**Kick-off: heavy collaborative robot arm**

Our dealers keep losing orders where an operator and a machine share the lifting of gearboxes, wheels and castings. Existing machines either lift too little or need a fence. We need a floor-mounted six-axis arm that handles such parts beside people. We expect to sell 300 a year.

**Work**
- Payload is 35 kg including gripper, its centre up to 150 mm ahead of the tool flange and 100 mm off its axis.
- The wrist centre reaches 1,600 mm forward of the base axis. One metre ahead it gets down to 200 mm above the floor, and overhead it gets up to 2,500 mm. The arm works all the way round.
- The tool swings at 750 mm/s, one metre or more from the base axis.
- It returns to a taught point within ±0.1 mm.

**People**
- There is no fence. The arm stops before a steady push on any moving link, from any side, exceeds 170 N.
- The stop function meets PL d, Category 3.
- A casual bump must not injure.

**Fits and surroundings**
- Tools mount to ISO 9409-1-63-4-M6.
- Our existing cabinet drives it: 200 V servo supply, six amplifiers with brake outputs, 1 kW average.
- Everything that stands still fits a bay 900 mm deep and 800 mm wide, bolted to concrete.
- The arm weighs at most 1,100 kg, for the forklifts our dealers hire.
- Protection is IP54: machine shop dust and splashes.

**Dealers**
- Two dealer mechanics can change any motor on site with hand tools and restore the arm's zero without us.

**Money**
- Build cost is at most €30,000 without the cabinet.
- Tooling is at most €250,000, recovered over three years.

Processes and suppliers are open. Please bring a layout with torque figures for every axis, and say plainly where it is tight.

---

**What the load asks of the joints**

The load weighs 35 × 9.81 = 343 N. Its centre lies up to 250 mm ahead of the wrist centre, which is 100 mm behind the flange, and 100 mm to the side. That is √(250² + 100²) = 269 mm, or 92 N m on J4 and J5. J6 sees 34 N m.

I choose an upper arm of 790 mm. The wrist centre lies 860 mm ahead of J3 and 150 mm above it, and J2 stands 150 mm ahead of the base axis, 1,180 mm high. Stretched level, the load is up to 1.93 m from J2 and asks 663 N m. The links add about 750 N m by estimate, so J2 holds some 1,400 N m. J3 holds about 600 N m.

**Feeling a push**

Torque sensors in the joints are one way. A push aimed through a joint's axis gives that joint no torque, and six hollow sensors cost more than one. A touch-sensitive skin needs wiring in every cover. I put one six-component force sensor under the whole arm, where it feels a push on any moving link.

Its flexure is a cross of four spokes, 24 wide and 32 high, in 42CrMo4. Each ends on a 6 mm leaf that gives way along the spoke, so heat hardly strains it. A sideways push of 150 N bends two spokes: 75 N × 58 mm / 3,072 mm³ = 1.4 MPa, about 7 microstrain at the inner gauges and 5 at the outer. J2's motor could give 4,000 N m if nothing capped it, or about 4,860 N m at J1's axis. That puts 4,860 / 0.368 = 13.2 kN on each of two spokes, and 13.2 kN × 79 mm / 4,096 mm³ = 255 MPa at the hub. The range is wide, so each spoke carries half bridges on all four faces, read by 24-bit converters. Two separate channels serve Category 3.

Nothing stiff may bridge the sensor. The black band and cone hang from its top plate and clear the plate below.

**Slow and strong main axes**

Swinging at 750 mm/s one metre out needs only 43°/s, so I trade speed for torque with high ratios. Worm gears would waste much of the 1 kW, so J1 to J3 get cycloidal reducers.

| Axis | Motor × ratio | Rated at joint | Needed | Speed |
|---|---|---|---|---|
| J1 | 12 N m × 147 | 980 N m | acceleration only | 80°/s |
| J2 | 12 N m × 156 | 1,490 N m | about 1,400 N m | 75°/s |
| J3 | 4.8 N m × 171 | 650 N m | about 600 N m | 70°/s |
| J4, J5 | 2.4 N m × 90 | 110 N m | 92 N m plus the wrist | 200°/s |
| J6 | 1.3 N m × 85 | 60 N m | 34 N m | 200°/s |

The rated figures lie below motor torque times ratio, which leaves room for losses, and below the cycloidal reducers' own ratings.

J2 holds the arm without a spring or gas balancer, which leaves the dealer one thing fewer to service. J1's reducer is hollow, and its bearings allow 3,920 N m of tilt against about 1,700 N m from weight.

J1 turns 185° each way, so a fixed block would stop it short of a full turn. A dog on the turret pushes a pin along a guide instead, and the pin meets the guide's end at 188°.

**A wrist with a hollow middle**

Driving the wrist from the elbow would need nested shafts, and they would fill the 40 mm bore that I want for cables. So each wrist motor sits near its joint. J4 and J5 use a 2:1 spur pair and a 45:1 hypoid set, whose pinion passes beside the axis and leaves it free. Hypoid gears slide: the motor gives 216 N m before losses, so 110 N m needs 51% efficiency. J6 has a sealed cycloidal reducer whose own bearing carries the tool flange.

An emergency brake stop may put 400 N m through J4 or J5, by estimate. Two coiled spring pins in each ring gear take it. On J5's 42 mm circle that is 400 / 0.042 = 9.5 kN each, against 15 kN for such a pin in single shear.

**Links: iron below, aluminium above**

€250,000 over 900 arms is €278 each for every tool, which rules out die-casting dies for the links. Riser, base, turret and shoulder bracket are sand-cast iron, because 1,100 kg leaves room for it. The large links that J2 must lift are sand-cast A356: upper arm, elbow and forearm. Cores and draft shape them, and only seats, pads and holes are machined.

The upper arm stands on one side of the shoulder. A fork would need a second bearing and would enclose J2's motor. The arm is a box with 9 mm walls, about 160 × 108 mm at its waist, where J2's uncapped 4,000 N m would give 4,000,000 / 192,000 = 21 MPa.

The shoulder bracket is separate from the turret, so that a short tool reaches the J1 motor's seat. Pedestal and sensor plates are flame-cut S355, the cheapest way to heavy, stiff plates at this volume. Gears are hobbed from 16MnCr5 and case-hardened. Wrist housings are milled from 6061, which needs no tooling.

Reducers, motors, hypoid sets, bearings and seals are bought.

**Soft where people touch**

The moving links wear self-skinning polyurethane foam, mostly 11 to 12 mm thick, without a hard carrier. Screws pass through metal sleeves, so they do not crush it, and their heads lie sunk. The wrist's guard is a closed drum, and a filler closes the slot behind it to fingers. Foam moulds suit the tooling budget.

**Cables**

A 34 mm sleeved harness rises through a tube of 52 mm bore in J1, loops to the upper arm, runs inside it and loops to the elbow. J3 turns 258°, so the harness has its last clamp only 330 mm above J2 and its slack lies in a bow inside the beam. Leads for J5 and J6 pass the hollow J4 hub.

**Building and servicing it**

The pedestal is bolted down, then the sensor's base plate, the gauged flexure, the spacer, the top plate and the riser go on. Each of these seats has a round dowel and a diamond pin, which takes up the scatter between two holes. Turret, reducer, stop and base are joined on the bench and set on the riser. Upper arm, elbow, forearm and wrist follow as units, then harness and covers.

Every axis has a reamed hole in both its links. A pin or gauge there restores zero. With covers and guard off, the J5 motor comes out with the wrist, on six M8 screws, after its plugs are parted through an 80 mm hand hole. Before J2's or J3's motor comes off, a forklift or hoist must hold the arm in a sling, because the brake comes off with the motor. The dealers' instructions begin both jobs with this: the sling goes round the upper arm for J2, and round the forearm for J3.

**Check against the brief**

- Payload: missed, because a brake stop with it may overload J6's reducer and J1's bearings. Whether J2 and J3 hold it is to be worked out from weighed links and tested: at rated torque J2 has only about 5% in hand and J3 8%, and that rests on estimated link masses.
- Reach: met forward and up. 150 + 790 + 873 = 1,813 mm forward, and 1,180 + 1,663 = 2,843 mm up. The low point one metre ahead needs J2 at 98° of its 120°, and leaves 100 mm under the wrist's guard; it is met only if the safety-rated limits still allow J2 that angle, and J5 the 95° or so that hold a tool level above the floor.
- All the way round: met, 370°.
- Swing speed: met by J1, 80°/s against 43°/s.
- ±0.1 mm: to be tested. Play of 0.02 mm at a hypoid ring's 51 mm radius becomes 0.1 mm at the load.
- No fence: missed, because a hand can still be squeezed between two links.
- Push below 170 N: to be tested, with the trip set at 150 N. On a held chest (25 N/mm, ISO/TS 15066) the last 20 N leave 0.8 mm and the foam's give to stop in, so the speed that allows this must be worked out.
- PL d, Category 3: to be assessed with the cabinet.
- Bumps: missed at the 750 mm/s asked for. The load alone puts 0.75 × √(18.7 × 25,000) = 510 N on a 40 kg chest, and that standard allows 280 N. A lower speed must be worked out, tested and put to the buyer.
- Tool interface: met, four M6 on a 63 mm circle round a 40 mm recess.
- Cabinet: 200 V and six brakes met; 1 kW average to be tested. Whether its amplifiers and these motors' encoders can hold safety-rated limits is to be checked.
- Bay: met, about 745 × 684 mm. The anchors' hold in the concrete is to be worked out.
- Mass: met, 990 kg.
- IP54: to be tested.
- Motor changes and restoring zero: to be tried on the first arm. Hand tools alone: missed for J2 and J3, whose motors also need the forklift or hoist. Either both joints get locks that carry the arm, or the buyer allows a hoist; he is still to be asked.
- Build cost and tooling: not costed; both need quotes before release. Sand castings, flame-cut plates and foam moulds serve them.

**Where it is tight**

- A hand squeezed between two links leaves no net force at the base, so the risk assessment must treat it separately. Away from the joints, safety-rated limits on J2 to J5 must keep 120 mm between links, the gap ISO 13854 asks for an arm; the range this costs has to be worked out. Beside the joints the covers lie closer than that at every angle, so pressure-sensitive edges must stop the arm there.
- J2's motor could give 4,000 N m, which alone exceeds J1's tilting limit of 3,920 N m, so the cabinet caps J2 at 2,500 N m. That leaves 1,100 N m to speed up the stretched arm, and J1 then sees about 2,500 × 1,700 / 1,400 = 3,040 N m. J2's brake has no such cap: its 20 N m × 156 = 3,120 N m puts about 3,790 N m on J1 in that pose, only 3% below the limit. The reducer's losses help the brake and so add to this, and a brake stop may pass the limit; the losses and other poses have yet to be worked out.
- In a brake stop J5's drive-side bearing comes close to its static rating, and J6's reducer may pass its tilting limit of 280 N m. J6 needs a larger reducer, chosen once the brake stop's moment on it is worked out, and the wrist's two cheeks, now 88 mm apart, must be spread to let it swing between them. J5's bearing must be sized for that stop too. The added weight eats into J2's 5% and J3's 8%, which must then be worked out again.
- The harness bends tightest at J3's lower end, where it touches the cover's window. The window must be widened, and the bend checked against the harness's smallest radius.
- J4 and J6 have no hard stops; the controller holds their ranges. J4 needs one, or a safety-rated limit, to spare the leads in its hub.

The model that follows still has the small J6 reducer between narrow cheeks, J5's present bearing, the narrow cover window, the full joint ranges and speeds, and no pressure-sensitive edges. Please don't release the arm for work beside people until all of these are changed.

design.py (build123d, millimetres) builds the pieces and their assembly, and ends with product, the parts list, where each made piece names the folder of its shop programs. Its other words: bodies: what moves as one, the first standing still; joins: how the copies of a body hold; joints: a tree, each at 0 in the pose drawn; stops: copies that meet at the end of a range; couples: gears, screws, belts and cables; followers: pushed along until they touch; cables: drawn only; order: each copy with the way it comes from, and how far; show: about six seconds of the product at work; stands: false if it is held, hung or bolted down; mounted: what a wall, door or bench holds; pushed: stays until it is moved on; yearly: how many are made in a year; spec: the ratings, loads, sizes and flows of such a product; drives: what moves each axis; tools: tool points with their payload. Part 1 of 5:

FILE: design.py
"""Six-axis collaborative robot arm for 35 kg: steel pedestal, force sensor, cast links and soft covers."""
import math
from functools import cache
from typing import NamedTuple

from build123d import *


X, Y, Z = Vector(1, 0, 0), Vector(0, 1, 0), Vector(0, 0, 1)
PITCH = {3: 0.5, 4: 0.7, 5: 0.8, 6: 1, 8: 1.25, 10: 1.5, 12: 1.75, 16: 2, 20: 2.5}
TAP_DRILL = {3: 2.5, 4: 3.3, 5: 4.2, 6: 5, 8: 6.8, 10: 8.5, 12: 10.2, 16: 14, 20: 17.5}
CLEARANCE = {3: 3.4, 4: 4.5, 5: 5.5, 6: 6.6, 8: 9, 10: 11, 12: 13.5, 16: 17.5, 20: 22}
COUNTERBORE = {4: 8, 5: 10, 6: 11, 8: 15, 10: 18, 12: 20, 16: 26, 20: 36}
CAP_HEAD = {3: (5.5, 2.5), 4: (7, 3), 5: (8.5, 4), 6: (10, 5), 8: (13, 6), 10: (16, 8), 12: (18, 10), 16: (24, 14), 20: (30, 17)}  # across, key
BUTTON_HEAD = {4: (7.6, 2.2, 2.5), 5: (9.5, 2.75, 3), 6: (10.5, 3.3, 4), 8: (14, 4.4, 5)}  # across, high, key
WASHER = {5: (5.3, 10, 1), 6: (6.4, 12, 1.6), 10: (10.5, 20, 2), 12: (13, 24, 2.5)}  # bore, across, thick
WIDE_WASHER = (5.3, 15, 1.2)  # ISO 7093
LEAD_IN = 0.5  # chamfer of every seat, spigot and shaft end
RAMP = (2.5, 30)  # the lead-in of a seat that an O-ring slides into: deep, and its angle to the axis
SEAL_RAMP = (4.5, 25)  # likewise of a shaft that enters a lip seal, to DIN 3760
PLAY, WIDE_PLAY, TIGHT = 0.04, 0.16, 0.02  # of a spigot that slides into a bored seat, and into a wide milled one; of a press fit
STOCK, DRAFT, CAST_FILLET = 3, 1.5, 4  # of the castings
SHIM = 0.5  # as drawn; each is chosen at assembly, to set a mesh or a bearing's preload
MOTOR_CORD, MOTOR_GLAND = 1.5, (1.15, 2)  # the O-ring round each motor's spigot; its gland deep and wide


# ---------------------------------------------------------------- places and features

def at(point, way, x=None):
    """The place at a point whose z runs along a way."""
    return Plane(Vector(point), x_dir=x, z_dir=way).location


def polar(r, angle):
    return r * math.cos(math.radians(angle)), r * math.sin(math.radians(angle))


def spots(place, points):
    return tuple(place * Pos(*p) for p in points)


def circle_of(place, across, count, first=0):
    return spots(place, [polar(across / 2, first + 360 * k / count) for k in range(count)])


def radial(r, z, angles):
    return tuple(at((*polar(r, a), z), (*polar(1, a), 0)) for a in angles)


def corners(points):
    """The points, and their likes in the other three quarters."""
    return [(sx * x, sy * y) for sx, sy in ((1, 1), (-1, 1), (-1, -1), (1, -1)) for x, y in points]


def lifted(places, by):
    return tuple(p * Pos(0, 0, by) for p in places)


def reversed_at(places, by=0):
    return tuple(p * Pos(0, 0, by) * Rot(180, 0, 0) for p in places)


def seen_from(place, places):
    return tuple(place.inverse() * p for p in places)


def eased(profile, lead=LEAD_IN):
    """A profile of (r, z), anticlockwise, with a chamfer on each square outside corner."""
    out = []
    for a, b, c in zip([profile[-1], *profile], profile, [*profile[1:], profile[0]]):
        before, after = Vector(b) - Vector(a), Vector(c) - Vector(b)
        if b[0] > 0 and min(before.length, after.length) > 1.4 * lead and before.normalized().cross(after.normalized()).Z > 0.99:
            out += [(p.X, p.Y) for p in (Vector(b) - before.normalized() * lead, Vector(b) + after.normalized() * lead)]
        else:
            out.append(b)
    return out


def stepped(outside, inside=()):
    """The profile of a round piece from its steps (across, from, to), both lists in rising z."""
    outer = [(d / 2, z) for d, *ends in outside for z in ends]
    inner = [(d / 2, z) for d, *ends in inside or [(0, outside[0][1], outside[-1][2])] for z in ends]
    points = outer + inner[::-1]
    return [p for p, q in zip(points, points[1:] + points[:1]) if p != q]


def ramped(profile, across, end):
    """The profile with a lead-in for a lip seal, at the end of its step of this size."""
    k, (long, angle) = profile.index((across / 2, end)), SEAL_RAMP
    inward = 1 if end == profile[0][1] else -1
    ramp = [(across / 2 - long * math.tan(math.radians(angle)), end), (across / 2, end + inward * long)]
    return [*profile[:k], *ramp[::inward], *profile[k + 1:]]


def polygon(points, plane=Plane.XY):
    return Face(Wire.make_polygon([plane.from_local_coords(p) for p in points]))


def half_section(profile):
    return polygon(profile, Plane.XZ)


def round_body(profile, place=Location()):
    return Solid.revolve(half_section(profile), 360, Axis.Z).moved(place)


def rod(across, start, end, place=Location()):
    return Solid.make_cylinder(across / 2, end - start, Plane.XY.offset(start)).moved(place)


def block(x, y, z):
    return Solid.make_box(x[1] - x[0], y[1] - y[0], z[1] - z[0], Plane((x[0], y[0], z[0])))


def side_plane(y=0):
    """The plane at y on which sketches are drawn in x and z; it looks along -y."""
    return Plane.XZ.offset(-y)


def across_y(face, y0, y1):
    """An outline in x and z, drawn out from y0 to y1."""
    return Solid.extrude(face.moved(side_plane(y0).location), (0, y1 - y0, 0))


def rounded(points, radii):
    """A polygon whose corners have these radii."""
    with BuildSketch(mode=Mode.PRIVATE) as sketch:
        Polygon(*points, align=None)
        for point, r in zip(points, radii if isinstance(radii, (list, tuple)) else [radii] * len(points)):
            if r > 0:
                fillet(sketch.vertices().sort_by_distance(point)[0], r)
    face = sketch.face()
    return face if face.normal_at().Z > 0 else -face


def cast_round(profile, place=Location(), room=False):
    """A round part of a casting, or a room in it, with a fillet in each hollow corner of the metal."""
    points, radii = [Vector(p) for p in profile], []
    sense = math.copysign(1, sum(a.cross(b).Z for a, b in zip(points, points[1:] + points[:1]))) * (1 if room else -1)
    for a, b, c in zip([points[-1], *points], points, [*points[1:], points[0]]):
        radii.append(CAST_FILLET * (b.X > 0 and sense * (b - a).normalized().cross((c - b).normalized()).Z > 0.5))
    return Solid.revolve(rounded(profile, radii).moved(Plane.XZ.location), 360, Axis.Z).moved(place)


def oblong(x, y, r):
    return rounded([(x[0], y[0]), (x[1], y[0]), (x[1], y[1]), (x[0], y[1])], r)


def square(size, r):
    return oblong((-size / 2, size / 2), (-size / 2, size / 2), r)


def disc(r, centre=(0, 0)):
    return Face(Wire.make_circle(r, Plane((*centre, 0))))


def inset(face, by):
    if not by:
        return face
    smaller = Face(face.outer_wire().offset_2d(-by, Kind.INTERSECTION))
    return smaller if smaller.normal_at().Z > 0 else -smaller


def edges_at(shape, axis, value):
    return [e for e in shape.edges() if all(abs(axis.dot(e.position_at(t)) - value) < 1e-3 for t in (0, 0.3, 1))]


def hull_of(first, second):
    """Two circles (x, y, r) and the belt round them."""
    (x0, y0, r0), (x1, y1, r1) = first, second
    way = math.degrees(math.atan2(y1 - y0, x1 - x0))
    open_by = math.degrees(math.acos((r0 - r1) / math.hypot(x1 - x0, y1 - y0)))
    on = lambda x, y, r, a: Vector(x, y) + Vector(*polar(r, way + a))
    a, b, c, d = on(*first, -open_by), on(*second, -open_by), on(*second, open_by), on(*first, open_by)
    return Face(Wire([Edge.make_line(a, b), Edge.make_three_point_arc(b, on(*second, 0), c), Edge.make_line(c, d), Edge.make_three_point_arc(d, on(*first, 180), a)]))


def drafted(face, y0, y1, parting=0):
    """An outline in x and z as a casting has it: true at the parting, leaning in towards y0 and y1."""
    flat = face.moved(side_plane(parting).location)
    halves = [Solid.extrude_taper(f, (0, y - parting, 0), DRAFT) for f, y in ((flat, y0), (-flat, y1)) if y != parting]
    return halves[0].fuse(*halves[1:]) if halves[1:] else halves[0]


class Holes(NamedTuple):
    """Like holes. Each place is a mouth, its z out of the work; sink is a counterbore or spot face above it (across, high)."""
    places: tuple
    d: float
    depth: float
    kind: str = "drill"  # or "tap", "ream"
    through: bool = False
    sink: tuple = ()
    rise: float = 0  # of the sink's floor towards its wall, if a pointed drill makes it

    @property
    def core(self):
        return {"drill": self.d, "ream": round(self.d) - (0.2 if self.d < 13 else 0.25), "tap": TAP_DRILL.get(self.d)}[self.kind]

    @property
    def drilled(self):
        """How deep the drill's full diameter goes."""
        return self.depth + {"drill": 0, "ream": 0.5, "tap": round(2 * PITCH.get(self.d, 1), 1)}[self.kind] * (not self.through)

    def cutters(self):
        core = self.core / 2
        tip = [(0, -self.depth)] if self.through else [(0, -self.drilled - core * math.tan(math.radians(20))), (core, -self.drilled), (core, -self.depth)]
        top = [(self.sink[0] / 2, self.rise), (self.sink[0] / 2, self.sink[1]), (0, self.sink[1])] if self.sink else [(0, 0)]
        profile = [*tip, (self.d / 2, -self.depth), (self.d / 2, 0), *top]
        cutter = round_body([p for p, q in zip(profile, profile[1:] + [None]) if p != q])
        return [cutter.moved(p) for p in self.places]

    def within(self, place):
        return self._replace(places=seen_from(place, self.places))

    def threads(self):
        return [{"male": False, "d": self.d, "pitch": PITCH[self.d], "from": list(p.position), "to": list((p * Pos(0, 0, -self.depth)).position)} for p in self.places]


class Screws(NamedTuple):
    """Like screws. Each place lies on the face that is tapped, its z towards the head, which bears grip above it."""
    places: tuple
    size: int
    length: int
    grip: float
    standard: str = "ISO4762"

    @property
    def heads(self):
        return lifted(self.places, self.grip)

    def tapped(self, through=0, deep=0):
        """through: the wall that the holes pass. deep: for a set of which only some holes break through."""
        return Holes(self.places, self.size, through or deep or math.ceil(self.length - self.grip + 1.5 * PITCH[self.size]), "tap", bool(through))

    def clear(self, sunk=0, wall=0):
        """The holes in the piece under the heads, which is wall thick if others lie below it."""
        return Holes(self.heads, CLEARANCE[self.size], wall or self.grip, through=True, sink=(COUNTERBORE[self.size], sunk) if sunk else ())

    def under_washers(self, sunk):
        """The holes, with a spot face for each washer."""
        _, across, thick = WASHER[self.size]
        return Holes(lifted(self.heads, -thick), CLEARANCE[self.size], self.grip - thick, through=True, sink=(across + 2, sunk))


class Bore(NamedTuple):
    """A round seat or room, from its mouth down. cored: the hole that is there already; stock: what stands above the mouth."""
    place: Location
    d: float
    depth: float
    fit: bool = False
    cored: float = 0
    stock: float = 0
    lead: tuple = (LEAD_IN, 45)

    def cutters(self):
        r, (deep, angle) = self.d / 2, self.lead
        mouth = [(r, -deep), (r + deep * math.tan(math.radians(angle)), 0)] if self.fit and not self.stock else [(r, self.stock)]
        return [round_body([(0, -self.depth), (r, -self.depth), *mouth, (0, self.stock)], self.place)]


class Groove(NamedTuple):
    """A groove along an arc of radius r, which reaches that angle to each side of its place's x."""
    place: Location
    r: float
    angle: float
    wide: float
    depth: float

    def cutters(self):
        with BuildSketch(mode=Mode.PRIVATE) as outline:
            SlotArc(Edge.make_three_point_arc(*(polar(self.r, self.angle * way) for way in (-1, 0, 1))), self.wide)
        return Pocket(self.place, outline.face(), self.depth).cutters()


class Flat(NamedTuple):
    """A milled face: a circle across, or an oblong (x, y), free all round. hollow: across the middle that needs no cut."""
    place: Location
    size: object
    stock: float = STOCK
    hollow: float = 0

    def cutters(self):
        if isinstance(self.size, tuple):
            return [block(*((-s / 2, s / 2) for s in self.size), (0, self.stock + 1)).moved(self.place)]
        return [rod(self.size, 0, self.stock + 1, self.place)]


class Pocket(NamedTuple):
    """A pocket with this outline, from its mouth down. stock: what is left all round a window that is there already."""
    place: Location
    outline: Face
    depth: float
    stock: float = 0

    def cutters(self):
        return [Solid.extrude(self.outline, (0, 0, -self.depth)).moved(self.place)]


def gripping(sleeve):
    """The hole in the foam that keeps a sleeve from dropping out."""
    return round(0.97 * sleeve[1], 1)


class Post(NamedTuple):
    """A kind of hexagon standoff: its thread, its flats, and its stud's size and length."""
    thread: int
    flats: float
    stud: int
    stud_long: int


class Fixings(NamedTuple):
    """Sunk screws of a cover, each through a crush sleeve into a standoff of this length (0: none) that stands at a place. wide: on a wide washer."""
    places: tuple
    length: int
    wide: bool = False

    @property
    def post(self):
        return HEAVY_POST if self.length > LIGHT_POST_MOST else LIGHT_POST

    @property
    def pad(self):
        return PAD + 6 * self.wide

    def tapped(self, through=0, spot=0):
        size, inside = self.post[2:] if self.length else (COVER_SCREW, DIRECT_SCREW - UNDER_HEAD)
        return Holes(self.places, size, through or math.ceil(inside + 1.5 * PITCH[size]), "tap", bool(through), (PAD + 2 if self.length else self.pad + 2, spot) if spot else ())

    def pads(self):
        return [rod(self.pad, self.length + SLEEVE_FLANGE, self.length + 24, p) for p in self.places]

    def holes(self, sunk=24):
        """In the cover: the sleeve's hole, and room for the screw's head. Without a washer the floor is a cone of 118 degrees, which the head presses into."""
        hole = gripping(COVER_SLEEVE)
        across, rise = (WIDE_WASHER[1] + 1, 0) if self.wide else (HEAD_ROOM, (HEAD_ROOM - hole) / 2 / math.tan(math.radians(59)))
        return Holes(lifted(self.places, self.length + UNDER_HEAD), hole, UNDER_HEAD, through=True, sink=(across, sunk), rise=rise)

    def cutters(self):
        return self.holes().cutters() + [rod(PAD + 1, self.length - 1, self.length + SLEEVE_FLANGE, p) for p in self.places]

    def screws(self):
        return Screws(lifted(self.places, self.length), COVER_SCREW, STANDOFF_SCREW if self.length and not self.wide else DIRECT_SCREW, UNDER_HEAD + WIDE_WASHER[2] * self.wide, "ISO7380")


class Angle(NamedTuple):
    """A strip with one square bend, whose outer corner is the origin: its foot lies on z = 0 along -x, its leg rises along z."""
    thick: int
    foot: int
    leg: int
    wide: int


class Motor(NamedTuple):
    """An AC servo motor: flange on z = 0, shaft below it. shaft is (across, out, seat), key (wide, long), lengths are stator, brake, encoder.
    one_plug: how far from the flange its only plug stands, if power and encoder share a lead."""
    name: str
    square: int
    flange: int
    spigot: tuple
    bolts: tuple
    shaft: tuple
    key: tuple
    end_screw: int
    lengths: tuple
    grams: tuple
    one_plug: int = 0

    def screws(self, place, length):
        return Screws(circle_of(place, self.bolts[0], 4, 45), self.bolts[1], length, self.flange)

    def gland(self, place):
        return Bore(place, self.spigot[0] + 2 * MOTOR_GLAND[1], MOTOR_GLAND[0], cored=self.spigot[0])

    def seat(self, place):
        """The gland is its lead-in."""
        deep = MOTOR_GLAND[0]
        return [Bore(place * Pos(0, 0, -deep), self.spigot[0], self.spigot[1] + 1 - deep, True, stock=deep), self.gland(place)]

    def through_seat(self, place, wall):
        """Bored through a wall from the reducer's side, so that both seats run in line."""
        return [Bore(place * Pos(0, 0, -wall) * Rot(180, 0, 0), self.spigot[0], wall + STOCK + 1, True, stock=1), self.gland(place)]


class Reducer(NamedTuple):
    """A two-stage cycloidal reducer: its case bears on z = 0, its carrier's face lies at out. Pairs are (across, long); bolts (circle, size, count)."""
    name: str
    flange: tuple
    pilot: tuple
    nose: int
    carrier: int
    out: int
    case_bolts: tuple
    carrier_bolts: tuple
    bore: int
    grams: tuple

    def on_carrier(self, place):
        across, _, count = self.carrier_bolts
        return circle_of(place * Pos(0, 0, self.out), across, count, 180 / count)

    def pin(self, place):
        """The place of the diamond pin, between two of the carrier's screws, as it lies in the link. Its x points away from the axis."""
        return reversed_at([place * Pos(self.carrier_bolts[0] / 2, 0, self.out)])


class Stop(NamedTuple):
    """The blocks of a hard stop. They lie on a reducer's bolt circle between two radii; fixed are the case screws at which one begins, dog is the angle of the one on the arm."""
    reducer: Reducer
    radii: tuple
    high: int
    fixed: tuple
    dog: float

    @property
    def grip(self):
        return self.high - self.reducer.case_bolts[1] - 1

    def screws(self, places, length, under=0):
        across, size, count = self.reducer.case_bolts
        return Screws(tuple(p for place in places for p in spots(place, [polar(across / 2, side * 180 / count) for side in (-1, 1)])), size, length, under + self.grip)

    def on_case(self, place):
        return [place * Rot(0, 0, (k + 0.5) * 360 / self.reducer.case_bolts[2]) for k in self.fixed]

    def middle(self, place):
        """Half way between a block's two screws."""
        return place * Pos(self.reducer.case_bolts[0] / 2, 0)

    def free(self, case_places):
        """The case screws that carry no block."""
        return tuple(p for k, p in enumerate(case_places) if k not in self.fixed and k - 1 not in self.fixed)


class Gear(NamedTuple):
    module: float
    teeth: int
    width: float
    bore: int
    key: int = 0

    @property
    def backlash(self):
        return 0.08 * self.module


def cutters(features):
    return [solid for feature in features for solid in feature.cutters()]


def mastering(places, depth, through=False):
    """Each axis has a reamed hole in both its links. A pin or a gauge lines them up at zero, to set the encoder's count."""
    return Holes(tuple(places), MASTERING_PIN, depth, "ream", through)


def spacing(a, b):
    return a.module * (a.teeth + b.teeth) / 2


# ---------------------------------------------------------------- axes

J2_AHEAD, J2_HIGH, UPPER_ARM, J4_ABOVE, FOREARM, FLANGE_OUT = 150, 1180, 790, 150, 860, 100
RANGE = {"J1": (-185, 185), "J2": (-45, 120), "J3": (-62, 196), "J4": (-200, 200), "J5": (-110, 110), "J6": (-450, 450)}
POSE = {"J1": 8, "J2": -21, "J3": -10, "J4": 0, "J5": 0, "J6": 0}
TURRET_Z, MASTERING_PIN = 900, 6
SHOULDER = J2_HIGH - TURRET_Z

BASE = Location()
TURRET = Pos(0, 0, TURRET_Z) * Rot(0, 0, POSE["J1"])
ARM = TURRET * Pos(J2_AHEAD, 0, SHOULDER) * Rot(0, POSE["J2"], 0)
ELBOW = ARM * Pos(0, 0, UPPER_ARM) * Rot(0, -POSE["J3"], 0)
FORE = ELBOW * Pos(FOREARM, 0, J4_ABOVE) * Rot(POSE["J4"], 0, 0)  # the last three have their origin at the wrist's centre
WRIST = FORE * Rot(0, -POSE["J5"], 0)
TOOL = WRIST * Rot(POSE["J6"], 0, 0)
SIDES = (Location(), Rot(180, 0, 0))  # the forearm's right side, turned over, is its left

# ---------------------------------------------------------------- bought units

LARGE = Motor("AC servo motor 2.5 kW 200 V 12 Nm 2000 rpm with shaft seal, thermal protector, 24 V brake of 20 Nm and absolute encoder", 130, 12, (110, 5), (145, 8), (22, 65, 20), (6, 18), 8, (135, 42, 36), (5900, 2600, 1700, 300))
MEDIUM = Motor("AC servo motor 1 kW 200 V 4.8 Nm 2000 rpm with shaft seal, thermal protector, 24 V brake of 8 Nm and absolute encoder", 100, 10, (95, 3), (115, 8), (19, 45, 25), (6, 20), 6, (120, 38, 34), (3100, 1200, 900, 250))
SMALL = Motor("AC servo motor 0.75 kW 200 V 2.4 Nm 3000 rpm with shaft seal, thermal protector, 24 V brake of 3.2 Nm and absolute encoder", 80, 8, (70, 3), (90, 5), (14, 28, 12), (5, 10), 5, (68, 24, 20), (1650, 620, 480, 100))
TINY = Motor("AC servo motor 0.4 kW 200 V 1.3 Nm 3000 rpm with shaft seal, thermal protector, 24 V brake of 1.5 Nm and absolute encoder", 60, 6, (50, 3), (70, 4), (11, 30, 12), (4, 10), 5, (68, 24, 20), (860, 340, 320, 80), 30)
J1_REDUCER = Reducer("hollow cycloidal reducer, size 120C, 36.75:1, 1176 Nm, tilting moment 3920 Nm", (250, 25), (210, 18), 210, 180, 50, (233, 10, 16), (148, 12, 9), 64, (7600, 10800, 1100))
J2_REDUCER = Reducer("cycloidal reducer, size 160N, 156:1, 1600 Nm", (238, 26), (200, 32), 190, 165, 70, (218, 10, 16), (136, 12, 12), 0, (7700, 14000, 350))
J3_REDUCER = Reducer("cycloidal reducer, size 80N, 171:1, 784 Nm", (189, 22), (160, 18), 150, 132, 68, (175, 8, 16), (108, 10, 12), 0, (3500, 5500, 300))
J6_REDUCER = Reducer("sealed cycloidal reducer with its own output bearing, size 80, 85:1, 78 Nm, tilting moment 280 Nm, greased for life", (80, 32), (60, 4), 80, 60, 42, (70, 5, 8), (52, 4, 8), 0, (700, 700, 40))
J1_RATIO, J2_RATIO, J3_RATIO, J6_RATIO, HYPOID_RATIO = 36.75, 156, 171, 85, 45
# Its seat centres a carrier, one diamond pin clocks it, and its screws carry the torque.
CARRIER_SEAT, CARRIER_PIN = 4, (10, 24, 11)  # how deep a carrier sits in its link; the pin's shank across, the pin long, and its head in the carrier; the shoulder bracket has the same
DIAMOND_HEAD, DIAMOND_FLANK = {6: (5.96, 1.6), 10: (9.93, 2.5), 12: (11.93, 3)}, 30  # across a diamond pin's two lands and their width, by its shank; the angle of the flats beside them
DRAW_SCREW, DRAW_GRIP = {5: 16, 6: 16, 8: 20}, 6  # the screw that draws an input gear onto its motor's shaft: long by size
O_RING_CORD, O_RING_GROOVE, O_RING_AT = 3, (2.35, 4), -8
PINION_PROUD = 0.5  # of a pinion over the end of its motor's shaft, so that the end washer bears on the pinion alone
KEYWAY = {4: 1.8, 5: 2.3, 6: 2.8}  # depth in the hub by width, DIN 6885
CENTRE_GEAR, J1_PINION = Gear(2, 88, 16, 72), Gear(2, 22, LARGE.shaft[2] + PINION_PROUD, 22, 6)
J4_WHEEL, J4_PINION = Gear(1, 92, 10, 17, 5), Gear(1, 46, SMALL.shaft[2] + PINION_PROUD, 14, 5)
WRIST_WHEEL, WRIST_PINION = Gear(1, 52, 10, 17, 5), Gear(1, 26, SMALL.shaft[2] + PINION_PROUD, 14, 5)
HYPOID_RING, HYPOID_OFFSET, HYPOID_HEAD, HYPOID_REACH, HYPOID_WEB = (84, 120), 32, (14, 18), (27, 51), 7
PINION_BEARING, J5_BEARING, J4_BEARING = (17, 47, 14, 32), (50, 65, 7, 57), (80, 165, 22, 126)  # bore, outside, wide, inner ring across
J5_DRIVE_BEARING = (55, 80, 13, 67)  # beside J5's ring gear, whose tooth force it takes
SPRING_PIN, SPRING_PIN_BORE = (6, 18, 7), 3  # two in each ring gear and in J5's trunnion, which their pilots centre: across, long, and out of its seat
J1_SEAL, J4_SEAL = (60, 75, 8), (50, 65, 8)
END_WASHER = {5: (18, 1.5), 8: (30, 3)}  # across and thick, by screw
GROMMETS = {"Gauge": (3, 10, 3), "Board": (5, 10, 3), "Trunnion": (7, 24, 10)}  # lead, hole, long
SEALING_WASHER, GREASE_THREAD = (6.2, 10, 1), 6
STOP_ANGLE, STOP_PAD = 36, (20, 16, 4)

# ---------------------------------------------------------------- covers

FOAM, FOREARM_FOAM, SEAM = 12, 11, 0.8  # a cover is skinned foam throughout, without a hard carrier inside it
COVER_SCREW, STANDOFF_SCREW, DIRECT_SCREW, UNDER_HEAD, HEAD_ROOM, PAD = 5, 12, 16, 6, 11, 16
BOARD_POST, LIGHT_POST, HEAVY_POST, LIGHT_POST_MOST = Post(3, 5.5, 3, 5), Post(COVER_SCREW, 8, 5, 8), Post(COVER_SCREW, 13, 8, 12), 70
COVER_SLEEVE, GUARD_SLEEVE, SLEEVE_FLANGE = (5.3, 7, PAD, UNDER_HEAD), (5.3, 7, 10.5, 27), 1  # bore, body, flange, long

SKIRT = ((200, 0), (210, 56))  # radius and height of its foot and of its knee
TURRET_SIDE, TURRET_SEAM, REAR_SEAM, WING_SEAM, SHELF_TOP = -82, -62, 34, 100, 182
TURRET_SLOPE = [(-240, -60), (240, -60), (240, 200), (130, 415), (27, 415), (-240, 174)]
TURRET_SHELF = [(-240, -60), (240, -60), (240, 80), (100, 133), (90, SHELF_TOP), (-240, SHELF_TOP)]  # its front falls away under the upper arm as that lies at its forward stop
DRUM_R, DRUM_START, DRUM_END, DRUM_ROUND = 153, -84, 295, 35
HUMP_AT, HUMP_R, HUMP_END, HUMP_Z, HUMP_ROUND = (-10, 150), 122, 140, (122, 415), 40
CHIN, CHIN_Y = [(120, 60), (216, 60), (262, 190), (120, 190)], (-76, 120)
TURRET_WINDOW, TURRET_EYE = ((-104, -32), (86, 168)), (HEAD_ROOM / 2, (0, 157))
SKIRT_NOTCH = (-53, 36, 5)  # angle, wide, high
DRUM_VENTS = [92 + 12 * k for k in range(7)]

ARM_R, ARM_WAIST, ARM_CROWN, ARM_ARC, ARM_ROUND = 152, 100, -290, 1910, 24
ARM_INNER = [(-88, -200), (-88, 224), (-104, 445), (-110, 640), (-110, 1000)]  # y and z of its inner face
ARM_OPENINGS = ((0, 124), (UPPER_ARM, 100))  # z and radius
ARM_WINDOW, LOWER_WINDOW, UPPER_WINDOW = 34, (-46, 62), (UPPER_ARM - 50, UPPER_ARM + 28)
ARM_SLOT, ARM_EYE = (-31, 136, 30), (-74, 26, 11)  # z, long, wide
ARM_RAMPS = ([(-250, 62), (-269, 62), (-268, 118), (-255, 118)], [(-250, 740), (-269, 740), (-266, 692), (-255, 692)])

ELBOW_SIDE = ([(-129, -70), (20, -152), (276, -23), (276, 277), (66, 277), (-129, 225)], (20, 20, 70, 24, 200, 24))
ELBOW_PLAN = ([(-150, -102), (212, -102), (290, -84), (290, 112), (218, 215), (92, 215), (-150, 160)], (0, 40, 0, 0, 90, 200, 0))
ELBOW_ROUND, ELBOW_SEAM, ELBOW_TONGUE = 15, 140, (-72, 50)
CAP_AT, CAP_R, CAP_Y, CAP_ROUND = (13, -18), 140, (-100, 264), 35
ELBOW_WINDOW, ELBOW_OPENINGS = ((208, 256), (50, 162)), (100, 66)
BUTTON_BOSS, BUTTON_TOP, BUTTON_WALL = ((154, 224), (127, 173)), 302, 6
BUTTON_PLACES, BUTTON_THREAD, BUTTON_BEZEL = spots(Pos(0, 150, BUTTON_TOP - BUTTON_WALL), [(175, 0), (203, 0)]), 16, 24
ELBOW_VENTS, ELBOW_EYE = ((-38, 59), (104, 119, 134)), (10, (200, 96))

FORE_HIGH, FORE_WIDE, FORE_NARROW, FORE_ROUND = 96, 123, 93, 50  # half sizes
FORE_KINKS, FORE_START, FORE_NECK, FORE_OPENING = (-530, -341), -582, (92, -550, -520), 56
FORE_PANEL, FORE_PANEL_DEPTH = ((-292, 30), (-52, 52), 18), 6
WRIST_SLOT, SLOT_START = 45, -94
GUARD_R, GUARD_WIDE, GUARD_GAP, GUARD_LIP = 100, 42, 4, (75, 22)
GUARD_ROOM = (52, 33)  # round the J6 motor: where its side walls begin behind the wrist's centre, and half the width between them

CONE = [(342, 478), (342, 510), (262, 668), (200, 871), (200, 897)]  # the flank is an arc through the third point
CONE_WALL, CONE_ROUND, CONE_WINDOW = 4, 20, ((-112, 112), (552, 812), 20)
HOOD, HOOD_WIDE, HOOD_WALL, HOOD_ROUND = [(0, 480), (420, 480), (287, 890), (0, 902)], 136.1, 3, 20  # half as wide at its screws
HOOD_FOOT, HOOD_DRAFT = 534, 1
BAND_Z, BAND_SHEET = (352, 498), 2

# ---------------------------------------------------------------- pedestal and force sensor

PLATE, FLOOR_PLATE, COLUMN, COLUMN_WALL, PEDESTAL_TOP = 650, 30, 510, 25, 300
TOP_FLANGE, THICK_PLATE = 47, 48  # as faced; every seat from the pedestal to the base is machined, and has a dowel and a diamond pin
FLOOR_HOLE, FLANGE_HOLE, SENSOR_HOLE = 120, 200, 120
COLUMN_TOP, SENSOR_FLOOR = PEDESTAL_TOP - TOP_FLANGE, PEDESTAL_TOP + THICK_PLATE
SENSOR_CHAMFER, SENSOR_NOTCH = 10, (181, 16, 5)  # notch: from the middle, wide, deep
CORNER_BOLTS, SUNK_BOLTS, LEG_HOLES = [(300, 300), (250, 300), (300, 250)], [(232, 272), (272, 232)], [(180, 300), (300, 180)]
ANCHORS = Screws(spots(BASE, corners(CORNER_BOLTS)), 16, FLOOR_PLATE, FLOOR_PLATE)  # 70 long, into threaded sleeves that are bonded into the foundation beforehand; drawn only down to the floor
SENSOR_BOLTS = Screws(spots(Pos(0, 0, PEDESTAL_TOP), corners(CORNER_BOLTS)), 16, 75, THICK_PLATE)
SENSOR_SUNK_BOLTS = Screws(spots(Pos(0, 0, PEDESTAL_TOP), corners(SUNK_BOLTS)), 20, 55, 26)
FLEXURE_HIGH, FLEXURE_RIM, FLEXURE_HUB, HUB_SPACER = 46, (400, 490), 210, 58
SPOKE, SPOKE_END, LEAF, LEAF_SLOT = (24, 32), 184, (6, 120), 12  # wide and high; each spoke ends on a leaf, thick and long, which gives way along it
RIM_SEAT, RIM_CIRCLE, HUB_CIRCLE = 420, 455, 164
FLEXURE_TOP = SENSOR_FLOOR + FLEXURE_HIGH
SPOKE_FOOT = FLEXURE_TOP - SPOKE[1]
TOP_PLATE, SENSOR_TOP = 672, FLEXURE_TOP + HUB_SPACER + THICK_PLATE
RIM_BOLTS = Screws(spots(Pos(0, 0, SENSOR_FLOOR), corners([polar(RIM_CIRCLE / 2, a) for a in (22.5, 45, 67.5)])), 16, 70, FLEXURE_HIGH)
HUB_BOLTS = Screws(circle_of(Pos(0, 0, FLEXURE_TOP), HUB_CIRCLE, 8, 22.5), 20, 140, HUB_SPACER + THICK_PLATE)
SEAT_DOWEL = (12, 30, 14)  # across, long, and in the upper piece
FLANGE_DOWELS, RIM_DOWELS = circle_of(Pos(0, 0, PEDESTAL_TOP), 580, 2), circle_of(Pos(0, 0, SENSOR_FLOOR), RIM_CIRCLE, 2)
HUB_DOWELS, SPACER_DOWELS = (circle_of(Pos(0, 0, z), HUB_CIRCLE, 2) for z in (FLEXURE_TOP, FLEXURE_TOP + HUB_SPACER))
# Each channel has a half bridge on all four faces of each spoke. Top and bottom read weight and both tilting moments, the flanks both side forces and the torque about J1
GAUGE, GAUGE_RADII = (16, 12, 1.5), (126, 144)
GAUGE_STATIONS = [Rot(0, 0, 90 * k) * Pos(r, 0, FLEXURE_TOP - SPOKE[1] / 2) for r in GAUGE_RADII for k in range(4)]
GAUGE_PLACES = [station * Rot(90 * k, 0, 0) * Pos(0, 0, SPOKE[1 - k % 2] / 2) for station in GAUGE_STATIONS for k in range(4)]
BOARD, BOARD_HOLES, BOARD_STANDOFF = (100, 52, 1.6), corners([(45, 21)]), 12
BOARD_ANGLES, BOARD_R = (120, 300), 282  # outside the flexure, just behind the band
BOARD_SEATS = [Rot(0, 0, a + 90) * Pos(0, -BOARD_R, SENSOR_FLOOR) for a in BOARD_ANGLES]
BOARD_PLACES = lifted(BOARD_SEATS, BOARD_STANDOFF)
BOARD_INPUTS, BOARD_OUTPUT = [(-27 + 18 * k, 20) for k in range(4)], (0, -20)
SENSOR_WAYS = spots(Pos(0, 0, SENSOR_TOP), [polar(146, a) for a in BOARD_ANGLES])
BOARD_SCREWS = Screws(tuple(p for place in BOARD_PLACES for p in spots(place, BOARD_HOLES)), 3, 8, BOARD[2])
BOARD_FEET = lifted(BOARD_SCREWS.places, -BOARD_STANDOFF)
BOARD_COVER, BOARD_ROOM, BOARD_COVER_HIGH, BOARD_ROOF = ((-67, 67), (-33, 33), 8), ((-54, 54), (-30, 30), 8), 36, 3
BOARD_COVER_SCREWS = Screws(spots(Location(), corners([(60.5, 25)])), 4, 45, BOARD_COVER_HIGH)
BOARD_GROMMETS = {name: spots(Pos(0, 0, BOARD_COVER_HIGH), points) for name, points in (("Gauge", BOARD_INPUTS), ("Board", [BOARD_OUTPUT]))}
RIM_SCREWS = Screws(radial(TOP_PLATE / 2, 489, (-80, -30, 30, 80, 100, 150, 210, 260)), 6, 16, BAND_SHEET + CONE_WALL + WASHER[6][2], "ISO7380")

# ---------------------------------------------------------------- riser and base

BASE_FOOT, J1_OUT = 655, 820
BASE_DECK = J1_OUT + CARRIER_SEAT
RISER_OUTSIDE = [(0, SENSOR_TOP - STOCK), (245, SENSOR_TOP - STOCK), (244, 527), (203, 527), (196, BASE_FOOT + STOCK), (0, BASE_FOOT + STOCK)]
RISER_ROOM = [(0, 460), (186, 460), (187, SENSOR_TOP - STOCK), (181, 617), (101, 617), (100, 690), (0, 690)]
RISER_BOLTS = Screws(circle_of(Pos(0, 0, SENSOR_TOP), 452, 12, 15), 16, 50, 25)
RISER_DOWELS, BASE_DOWELS = circle_of(Pos(0, 0, SENSOR_TOP), 452, 2), spots(Pos(0, 0, BASE_FOOT), [polar(173, a) for a in (-80, 80)])
BASE_OUTSIDE = [(0, BASE_FOOT - STOCK), (195, BASE_FOOT - STOCK), (194, 679), (150, 679), (122, 800), (121, BASE_DECK + STOCK), (0, BASE_DECK + STOCK)]
BASE_ROOM = [(0, 615), (136, 615), (137, BASE_FOOT - STOCK), (135, 683), (109, 791), (25, 791), (24, 860), (0, 860)]
BASE_BOLTS = Screws(spots(Pos(0, 0, BASE_FOOT), [polar(173, a) for a in (-140, -100, -60, -20, 20, 60, 100, 140)]), 16, 45, 22)
PANEL_X, TUNNEL, TUNNEL_TOP, TUNNEL_ROOM = -178, 88, 800, ((-70, 70), (676, 784), 10)
GUIDE_SEAT, GUIDE_TIGHT, GUIDE_COLLAR, GUIDE_LONG = 58, 0.08, (70, 3), 167  # the collar lies shut in under the reducer's carrier
GUIDE_TUBE_Z = J1_OUT - 21 - GUIDE_COLLAR[1]
GUIDE_TUBE = ramped(stepped([(GUIDE_SEAT + GUIDE_TIGHT, 0, 21), (GUIDE_COLLAR[0], 21, 20.9 + GUIDE_COLLAR[1]), (J1_SEAL[0], 20.9 + GUIDE_COLLAR[1], GUIDE_LONG)], [(52, 0, GUIDE_LONG)]), J1_SEAL[0], GUIDE_LONG)
PANEL_SHEET, PANEL_BEND, PANEL_WIDE, PANEL_Z = 5, 5, 98, (658, 800)
PANEL_SCREWS = Screws(spots(at((PANEL_X, 0, 0), -X, -Y), [(y, z) for y in (-78, 78) for z in (672, 730, 788)]), 6, 12, PANEL_SHEET)
HOOD_SPOTS = [(-256, 750), (-256, 668)]
WING = [(-240, PANEL_Z[1]), (-270, 760), (-270, PANEL_Z[0])]
HOOD_STANDOFFS = Fixings(tuple(at((x, side * PANEL_WIDE, z), Y * side) for side in (-1, 1) for x, z in HOOD_SPOTS), 35)
HOOD_SCREWS = Screws(lifted(HOOD_STANDOFFS.places, HOOD_STANDOFFS.length), COVER_SCREW, 10, HOOD_WALL + 0.2 + WASHER[COVER_SCREW][2], "ISO7380")
PANEL_FACE = at((PANEL_X - PANEL_SHEET, 0, 0), -X, -Y)
PANEL_UNITS = {  # place on the panel, body wide and high, how far it stands out
    "Robot socket": (PANEL_FACE * Pos(0, 703), (96, 38), 30),
    "Battery box": (PANEL_FACE * Pos(-27, 757), (58, 42), 48),
    "Sensor socket": (PANEL_FACE * Pos(42, 767), (26, 26), 22),
    "Air inlet": (PANEL_FACE * Pos(42, 738), (14, 14), 22),
}
UNIT_EAR, UNIT_FLANGE = 6, 3
UNIT_SCREWS = Screws(tuple(p for place, (wide, _), _ in PANEL_UNITS.values() for p in spots(place, [(-wide / 2 - UNIT_EAR, 0), (wide / 2 + UNIT_EAR, 0)])), 4, 8, UNIT_FLANGE)
CLAMP, CLAMP_EARS, HARNESS = (44, 16), (31, 4), 34  # wide and long; screws from the middle and plate; the sleeve across
BASE_CLAMP, BASE_CLAMP_HIGH = Pos(-148, -20, TUNNEL_ROOM[1][0]) * Rot(0, 0, -90), 27
BASE_CLAMP_SCREWS = Screws(spots(BASE_CLAMP, [(-CLAMP_EARS[0], 0), (CLAMP_EARS[0], 0)]), 5, 12, CLAMP_EARS[1])
EARTH_LUG, TOOTHED_WASHER, EARTH_BARREL = WASHER[6], (6.4, 11, 0.7), (12, 6, 10)  # the barrel from the screw, across, high
EARTH_SCREW = Screws((Pos(-158, 52, TUNNEL_ROOM[1][0]),), 6, 12, EARTH_LUG[2] + TOOTHED_WASHER[2])
DRIVER_WAYS, BLANKING_PLUG = lifted(BASE_CLAMP_SCREWS.places + EARTH_SCREW.places, TUNNEL_TOP - TUNNEL_ROOM[1][0]), (11, 8)
# J1 turns further than once round, so its dog pushes a pin along a guide; the pin meets the guide's end 3 degrees past each end of the range.
PIN_GUIDE_AT, PIN_GUIDE, PIN_GUIDE_HIGH, PIN_TRAVEL, PIN_PLAY = Pos(-152, 0, TUNNEL_TOP), ((-24, 24), (-88, 88), 6), 22, 44, 0.2
PIN_FOOT, PIN_SHANK = (40, 0, 8), (20, 8, 44)
PIN_GUIDE_SCREWS = Screws(circle_of(PIN_GUIDE_AT, 152, 2, 90), 10, 25, 11)

# ---------------------------------------------------------------- J1 and turret (z from the skirt's foot)

J1_AT = at((0, 0, J1_OUT + J1_REDUCER.out - TURRET_Z), -Z, X)
J1_FIXED = Pos(0, 0, TURRET_Z) * J1_AT
TURRET_FOOT, TURRET_ROOF, CLAMPING_LEDGE, TURRET_TOP = J1_AT.position.Z, 35, 48, 62
TURRET_OUTSIDE = [(0, TURRET_FOOT - STOCK), (134, TURRET_FOOT - STOCK), (136, 33), (188, 33), (188.5, CLAMPING_LEDGE), (180, CLAMPING_LEDGE), (179.5, TURRET_TOP + STOCK), (0, TURRET_TOP + STOCK)]
TURRET_ROOM = [(0, TURRET_FOOT - 10), (102, TURRET_FOOT - 10), (99, 33), (0, 33)]
J1_MOTOR_ANGLE = 112.5
J1_MOTOR = Pos(*polar(spacing(CENTRE_GEAR, J1_PINION), J1_MOTOR_ANGLE), TURRET_TOP) * Rot(0, 0, J1_MOTOR_ANGLE + 180)
CENTRE_GEAR_AT = Rot(0, 0, J1_MOTOR_ANGLE) * Pos(0, 0, -1)
PINION_BOSS, PINION_ROOM = 42, (56, 75)
CENTRE_GEAR_SCREWS = Screws(circle_of(CENTRE_GEAR_AT, 88, 6), 6, 20, 13)
J1_CASE_PLACES = tuple(p for p in circle_of(J1_AT, J1_REDUCER.case_bolts[0], J1_REDUCER.case_bolts[2], 11.25) if (p.position - J1_MOTOR.position).length > 100)
J1_CASE_SCREWS = Screws(J1_CASE_PLACES[1:-1], 10, 40, J1_REDUCER.flange[1])
J1_DOG, J1_DOG_HIGH = [(95, 34), (124, 34), (140, 12), (166, 12)], 20  # half its outline
J1_DOG_AT = J1_AT * Pos(0, 0, J1_REDUCER.flange[1])
J1_DOG_SCREWS = Screws((J1_CASE_PLACES[0], J1_CASE_PLACES[-1]), 10, 50, J1_REDUCER.flange[1] + 9)
J1_CARRIER_SCREWS = Screws(J1_REDUCER.on_carrier(J1_FIXED), 12, 45, 27)
J1_MOTOR_SCREWS = LARGE.screws(J1_MOTOR, 25)
BRACKET_BOLTS = Screws(spots(at((0, 0, TURRET_TOP), -Z, X), [(x, y) for x in (66, 152) for y in (-42, 42)]), 16, 50, TURRET_TOP - TURRET_ROOF)
BRACKET_DOWELS = spots(Pos(109, 0, TURRET_TOP), [(0, -42), (0, 42)])
TURRET_CLAMP, TURRET_CLAMP_HIGH = Rot(0, 0, -18) * Pos(0, -112, TURRET_TOP), 84
TURRET_CLAMP_SCREWS = Screws(spots(TURRET_CLAMP, [(-CLAMP_EARS[0], 0), (CLAMP_EARS[0], 0)]), 5, 12, CLAMP_EARS[1])
J1_GREASE = spots(Pos(0, 0, TURRET_TOP), [(-72, -20), (14, -74)])  # inlet and outlet
SKIRT_Z, SKIRT_ROOT, SKIRT_STANDOFF = 13, 134, 55
SIDE_FIXINGS = [Fixings(radial(SKIRT_ROOT, SKIRT_Z, (-150, -112, -67, -45, -7)), SKIRT_STANDOFF), Fixings(spots(Pos(0, 0, TURRET_TOP), [(-8, -160), (-122, -108)]), 105)]
REAR_FIXINGS = [Fixings(radial(SKIRT_ROOT, SKIRT_Z, (158, 174)), SKIRT_STANDOFF), Fixings((Pos(-130, 50, TURRET_TOP),), 190)]

# ---------------------------------------------------------------- J2 and its bracket

J2_FACE, J2_MOTOR_Y, BRACKET_R, BRACKET_END, BRACKET_FOOT, BRACKET_BACK = -36, 32, 123, 90, 62, 50
J2_AT = at((J2_AHEAD, J2_FACE, SHOULDER), -Y, X)
J2_MOTOR = at((J2_AHEAD, J2_MOTOR_Y, SHOULDER), Y, -Z)
J2_RING = [(0, J2_FACE - STOCK), (BRACKET_R - 1, J2_FACE - STOCK), (BRACKET_R, -6), (BRACKET_R + 7.5, -6), (BRACKET_R + 8, 0), (BRACKET_R + 7.5, 6), (BRACKET_R, 6), (BRACKET_R - 8, BRACKET_END), (99, BRACKET_END), (97, J2_MOTOR_Y + STOCK), (0, J2_MOTOR_Y + STOCK)]  # the bead at the parting is for clamping
J2_RING_ROOM = [(0, J2_FACE - 10), (97, J2_FACE - 10), (95, 0), (0, 0)]
BRACKET_SOLE = ([(44, TURRET_TOP - 5), (174, TURRET_TOP - 5), (174, 106), (44, 106)], 6)
BRACKET_NECK = ([(46, 80), (172, 80), (236, 215), (62, 215)], 6)
BRACKET_POCKET, BRACKET_WEB = ([(72, 112), (166, 112), (182, 150), (72, 172)], 10), 12
J2_CASE_PLACES = circle_of(J2_AT, J2_REDUCER.case_bolts[0], J2_REDUCER.case_bolts[2])
J2_STOP = Stop(J2_REDUCER, (97, 121), 28, (0, 5), 285)  # met 3 degrees past each end of the range
J2_CASE_SCREWS = Screws(J2_STOP.free(J2_CASE_PLACES), 10, 40, J2_REDUCER.flange[1])
J2_STOP_SCREWS = J2_STOP.screws(J2_STOP.on_case(J2_AT), 55, J2_REDUCER.flange[1])
J2_MOTOR_SCREWS = LARGE.screws(J2_MOTOR, 25)

J2_GREASE = spots(J2_MOTOR, [(-76, 0), (0, -76)])
DRUM_SCREW_ANGLE = 47
DRUM_FIXINGS = [
    Fixings(radial(SKIRT_ROOT, SKIRT_Z, (30, 68)), SKIRT_STANDOFF),
    Fixings((at((J2_AHEAD, 76, SHOULDER), Z, X) * Rot(0, DRUM_SCREW_ANGLE, 0) * Pos(0, 0, 114),), 25),
    Fixings((at((185, -20, 118), X),), 35),
]

# ---------------------------------------------------------------- upper arm (z from J2)

J3_FACE = -60
J2_DRIVEN, J3_FIXED = at((0, J2_FACE, 0), -Y, X), at((0, J3_FACE, UPPER_ARM), -Y, X)
BEAM_R, BEAM_WAIST, BEAM_WALL, BEAM_PARTING, BEAM_BACK, BEAM_BELLY = 128, 80, 9, -160, -238, -130
BEAM_SIDE = [(-99, -140), (-99, 118), (BEAM_BELLY, 200), (BEAM_BELLY, 630), (-121, 668), (-121, 930), (-172, 930), (BEAM_BACK, 690), (BEAM_BACK, 100), (-172, -140)]
BEAM_SIDE_ROOM = [(-126, -140), (-126, 130), (-139, 200), (-139, 630), (-148, 680), (-148, 930), (-163, 930), (-229, 688), (-229, 102), (-163, -140)]
BEAM_OPENING, BEAM_SLOT = 100, (24, 168)  # radius round each axis; half width and reach of the cable's slot
ARM_CLAMP_Z, CLAMP_WINDOW = (156, 330), (16, 6)  # the upper clamp stands far below J3, so that the harness bends and twists over a long run; half the length of its window, and the corners
J2_CARRIER_SCREWS = Screws(J2_REDUCER.on_carrier(J2_DRIVEN), 12, 40, 19 + WASHER[12][2])
J3_CARRIER_SCREWS = Screws(J3_REDUCER.on_carrier(J3_FIXED), 10, 40, 19 + WASHER[10][2])
J3_STOP = Stop(J3_REDUCER, (77, 98), 32, (2,), 303.25)  # met 12 degrees past each end of the range
ARM_SEATS = [place * Pos(0, 0, reducer.out - CARRIER_SEAT) * Rot(180, 0, 0) for place, reducer in ((J2_DRIVEN, J2_REDUCER), (J3_FIXED, J3_REDUCER))]
J2_DOG, J3_DOG = ARM_SEATS[0] * Rot(0, 0, -J2_STOP.dog), ARM_SEATS[1] * Rot(0, 0, -J3_STOP.dog)
J2_DOG_SCREWS, J3_DOG_SCREWS = J2_STOP.screws([J2_DOG], 30), J3_STOP.screws([J3_DOG], 35)
ARM_PINS = J2_REDUCER.pin(J2_DRIVEN) + J3_REDUCER.pin(J3_FIXED)
ARM_MASTERING = reversed_at([stop.middle(stop.on_case(place * Pos(0, 0, stop.reducer.out - CARRIER_SEAT))[-1]) for stop, place in ((J2_STOP, J2_DRIVEN), (J3_STOP, J3_FIXED))])  # each faces a fixed stop block
ARM_CLAMPS, ARM_CLAMP_HIGH = [at((0, BEAM_BACK, z), -Y, X) for z in ARM_CLAMP_Z], -36
ARM_CLAMP_SCREWS = Screws(tuple(p for c in ARM_CLAMPS for p in spots(c, [(-CLAMP_EARS[0], 0), (CLAMP_EARS[0], 0)])), 5, 12, CLAMP_EARS[1])
ARM_SCREW_X, ARM_SCREW_ROWS = 38, ((133, 20), (405, 35), (675, 15))  # z and standoff
ARM_FIXINGS = {side: [Fixings((at((side * ARM_SCREW_X, BEAM_BACK + 1, z), -Y),), long) for z, long in ARM_SCREW_ROWS] for side in (1, -1)}
ARM_INNER_FIXINGS = [Fixings(tuple(at((-14, BEAM_BELLY - 1, z), Y) for z in rows), long) for rows, long in (((290,), 25), ((440, 590), 10))]

# ---------------------------------------------------------------- J3 and elbow (from J3)

J3_AT, J3_MOTOR_Y = at((0, J3_FACE, 0), -Y, X), 22
J3_MOTOR = at((0, J3_MOTOR_Y, 0), Y, X)
WEB, WEB_Y = ([(20, -88), (203, -14), (203, 100), (100, 112), (0, 88)], 10), (-20, 18)
J3_RING = [(0, J3_FACE - STOCK), (99, J3_FACE - STOCK), (101, -6), (108.5, -6), (109, 0), (108.5, 6), (101, 6), (100.4, WEB_Y[1] - 1), (76, WEB_Y[1] - 1), (74, J3_MOTOR_Y + STOCK), (0, J3_MOTOR_Y + STOCK)]
J3_RING_ROOM = [(0, J3_FACE - 10), (77, J3_FACE - 10), (74, 0), (0, 0)]
J3_CASE_PLACES = circle_of(J3_AT, J3_REDUCER.case_bolts[0], J3_REDUCER.case_bolts[2])
J3_CASE_SCREWS = Screws(J3_STOP.free(J3_CASE_PLACES), 8, 35, J3_REDUCER.flange[1])
J3_STOP_SCREWS = J3_STOP.screws(J3_STOP.on_case(J3_AT), 60, J3_REDUCER.flange[1])
J3_MOTOR_SCREWS = MEDIUM.screws(J3_MOTOR, 20)
J3_GREASE = spots(J3_MOTOR, [(0, 59), (0, -59)])
J4_LINE, J4_SEAT, J4_FRONT, J4_SEAL_X = at((0, 0, J4_ABOVE), X, Y), 200, 205, 102
BARREL_R, BARREL_ENDS = 73, (68, 211)
BARREL = [(0, 60), (BARREL_R, 60), (BARREL_R, 183), (88, 184), (88, 220), (0, 220)]
BARREL_ROOM = [(0, 30), (24, 30), (24, 110), (58, 111), (64, 117), (64, 260), (0, 260)]
J4_PINION_X, J4_MASTERING_X, DRIVE_FACE, DRIVE_PLATE, DRIVE_BARREL = 130, 93, 74, 15, 48
DRIVE_PAD, TOP_PAD, TOP_PAD_Y = ((70, 192), (66, 244), 14), ((112, 190), (196, 244), 8), -40
DRIVE_AT = at((J4_PINION_X, DRIVE_FACE, J4_ABOVE + HYPOID_OFFSET), Y, -Z)  # its x points from the pinion shaft to the motor
J4_SPACING = spacing(J4_WHEEL, J4_PINION)
DRIVE_OUTLINE, DRIVE_BOSS, DRIVE_ROOM = ((-57, 111), (-57, 57), 12), ((-28, 28), (-28, 28), 6), 19
J4_MOTOR = DRIVE_AT * Pos(J4_SPACING, 0, DRIVE_PLATE)
J4_SHAFT = DRIVE_AT * Pos(0, 0, -12)
DRIVE_SCREWS = Screws(spots(DRIVE_AT, [(-45, -45), (-45, 45), (100, -48), (100, 48)]), 6, 30, DRIVE_PLATE)
SMALL_DOWEL = (6, 16, 7)  # of the J4 drive and the wrist's gear case: across, long, and out of its seat
DRIVE_DOWELS = spots(DRIVE_AT, [(80, -49), (80, 49)])
J4_MOTOR_SCREWS = SMALL.screws(J4_MOTOR, 16)
J4_CAP_AT, J4_CAP_HIGH, J4_CAP_ROOM = DRIVE_AT * Pos(0, 0, DRIVE_BARREL), 15, 9
J4_CAP_SCREWS = Screws(spots(J4_CAP_AT, corners([(21.5, 21.5)])), 5, 25, J4_CAP_HIGH)
J4_GREASE = (J4_CAP_AT * Pos(0, 0, J4_CAP_HIGH), at((150, 1 - BARREL_R, J4_ABOVE), -Y))
J4_BEARING_AT = J4_LINE * Pos(0, 0, J4_SEAT)
J4_BEARING_SCREWS = Screws(circle_of(J4_BEARING_AT, 148, 10, 18), 5, 30, J4_BEARING[2])
JUNCTION, JUNCTION_DEEP, TOOL_PORTS = ((150, 258), (6, 60), 5), 40, ((231, 15), (249, 12))  # the tool's socket and air coupling: x and across
JUNCTION_SCREWS = Screws(tuple(at((x, WEB_Y[1], z), Y) for x, z in ((160, 14), (192, 52))), 5, 50, JUNCTION_DEEP)
LEAD_CLIP = (17, 23, 34, 6)  # the eye inside and outside, its screw from the middle, thick
ELBOW_CLIP = Fixings((at((BARREL_ENDS[0] + 2.5, 0, J4_ABOVE + LEAD_CLIP[2]), -X, -Z),), 10)
COVER_BRACKET, COVER_BRACKET_R = Angle(5, 27, 166, 32), 108  # one behind the J3 motor and one under it; each carries the belly cover and the motor cover
COVER_BRACKETS = [at((0, WEB_Y[1] - 1, 0), Y, way) * Pos(COVER_BRACKET_R, 0) for way in (-X, -Z)]
COVER_BRACKET_SCREWS = Screws(spots(Location(), [(-20, -9), (-20, 9)]), 6, 16, COVER_BRACKET.thick)
BELLY_HOLE, CAP_HOLE = (at((0, 0, z), X) for z in (93, 153))  # in its leg
on_brackets = lambda hole: [Fixings((place * hole,), long, True) for place, long in zip(COVER_BRACKETS, (0, 30))]
TOP_FIXINGS = [Fixings(spots(Pos(0, 0, 239), [(x, y) for x in (126, 171) for y in (-25, 25)]), 25, True), Fixings((Pos(0, -25, 98),), 140, True)]
BELLY_FIXINGS = [Fixings(tuple(at((x, WEB_Y[0], z), -Y) for x, z in ((193, 30), (150, -22))), 70, True), *on_brackets(BELLY_HOLE)]
CAP_FIXINGS = [Fixings((at((162, WEB_Y[1], -12), Y),), 185, True), Fixings((DRIVE_AT * Pos(60, -49, DRIVE_PLATE),), 110, True), *on_brackets(CAP_HOLE)]
BUTTON_POSTS, BUTTON_BRACKET = Fixings(spots(DRIVE_AT * Pos(0, -44, DRIVE_PLATE), [(-23, 0), (12, 0)]), 45), Angle(3, 136, 29, 50)
BUTTON_BRACKET_AT = at((sum(BUTTON_BOSS[0]) / 2, DRIVE_FACE + DRIVE_PLATE + BUTTON_POSTS.length, BUTTON_TOP - BUTTON_WALL), Y, Z)
BUTTON_BRACKET_SCREWS = Screws(lifted(BUTTON_POSTS.places, BUTTON_POSTS.length), COVER_SCREW, 10, BUTTON_BRACKET.thick)

# ---------------------------------------------------------------- pinion shafts
# Each runs in two angular-contact bearings, back to back. Their faces are ground for pairing, so two spacers of one length give the preload.
# The shim at the pinion's end sets the mesh; the other is chosen to stand 0.05 proud, so that the cap or retainer clamps the outer rings.

PINION_SHAFT, PINION_NECK, PINION_SHOULDER, RING_LAND, LOCK_NUT, SPACER_LONG, COLLAR_LONG = PINION_BEARING[0], 16.5, (24, 4), 38, (28, 6), 15.5, 6
INNER_SPACER = stepped([(PINION_SHOULDER[0], 0, SPACER_LONG)], [(PINION_SHAFT + 0.1, 0, SPACER_LONG)])
OUTER_SPACER = stepped([(PINION_BEARING[1] - 0.1, 0, SPACER_LONG)], [(RING_LAND, 0, SPACER_LONG)])
COLLAR = stepped([(PINION_SHOULDER[0], 0, COLLAR_LONG)], [(PINION_SHAFT + 0.1, 0, COLLAR_LONG)])
BEARING_SPAN = 2 * PINION_BEARING[2] + SPACER_LONG
PINION_SEAT = BEARING_SPAN + 2 * SHIM
J4_FIRST_BEARING = J4_WHEEL.width + COLLAR_LONG
J4_NUT = J4_FIRST_BEARING + BEARING_SPAN
WRIST_WHEEL_Z = BEARING_SPAN + SPACER_LONG
WRIST_NUT = WRIST_WHEEL_Z + WRIST_WHEEL.width
WHEEL_KEY, WHEEL_KEY_Z = (5, 8), 4.5

# ---------------------------------------------------------------- J4 hub and forearm (from the wrist's centre)

HUB_AT, HUB_FLANGE, HUB_SHOULDER, HUB_END = at((J4_SEAT + J4_BEARING[2] - FOREARM, 0, 0), X, Y), 14, -61, -137
J4_HUB = ramped(stepped([(J4_SEAL[0], HUB_END, HUB_SHOULDER + SHIM), (78, HUB_SHOULDER + SHIM, -22), (J4_BEARING[0], -22, 0), (124, 0, HUB_FLANGE), (80 - PLAY, HUB_FLANGE, 18)], [(40, HUB_END, 18)]), J4_SEAL[0], HUB_END)
J4_RING_AT = HUB_AT * Pos(0, 0, HUB_SHOULDER) * Rot(180, 0, 0)
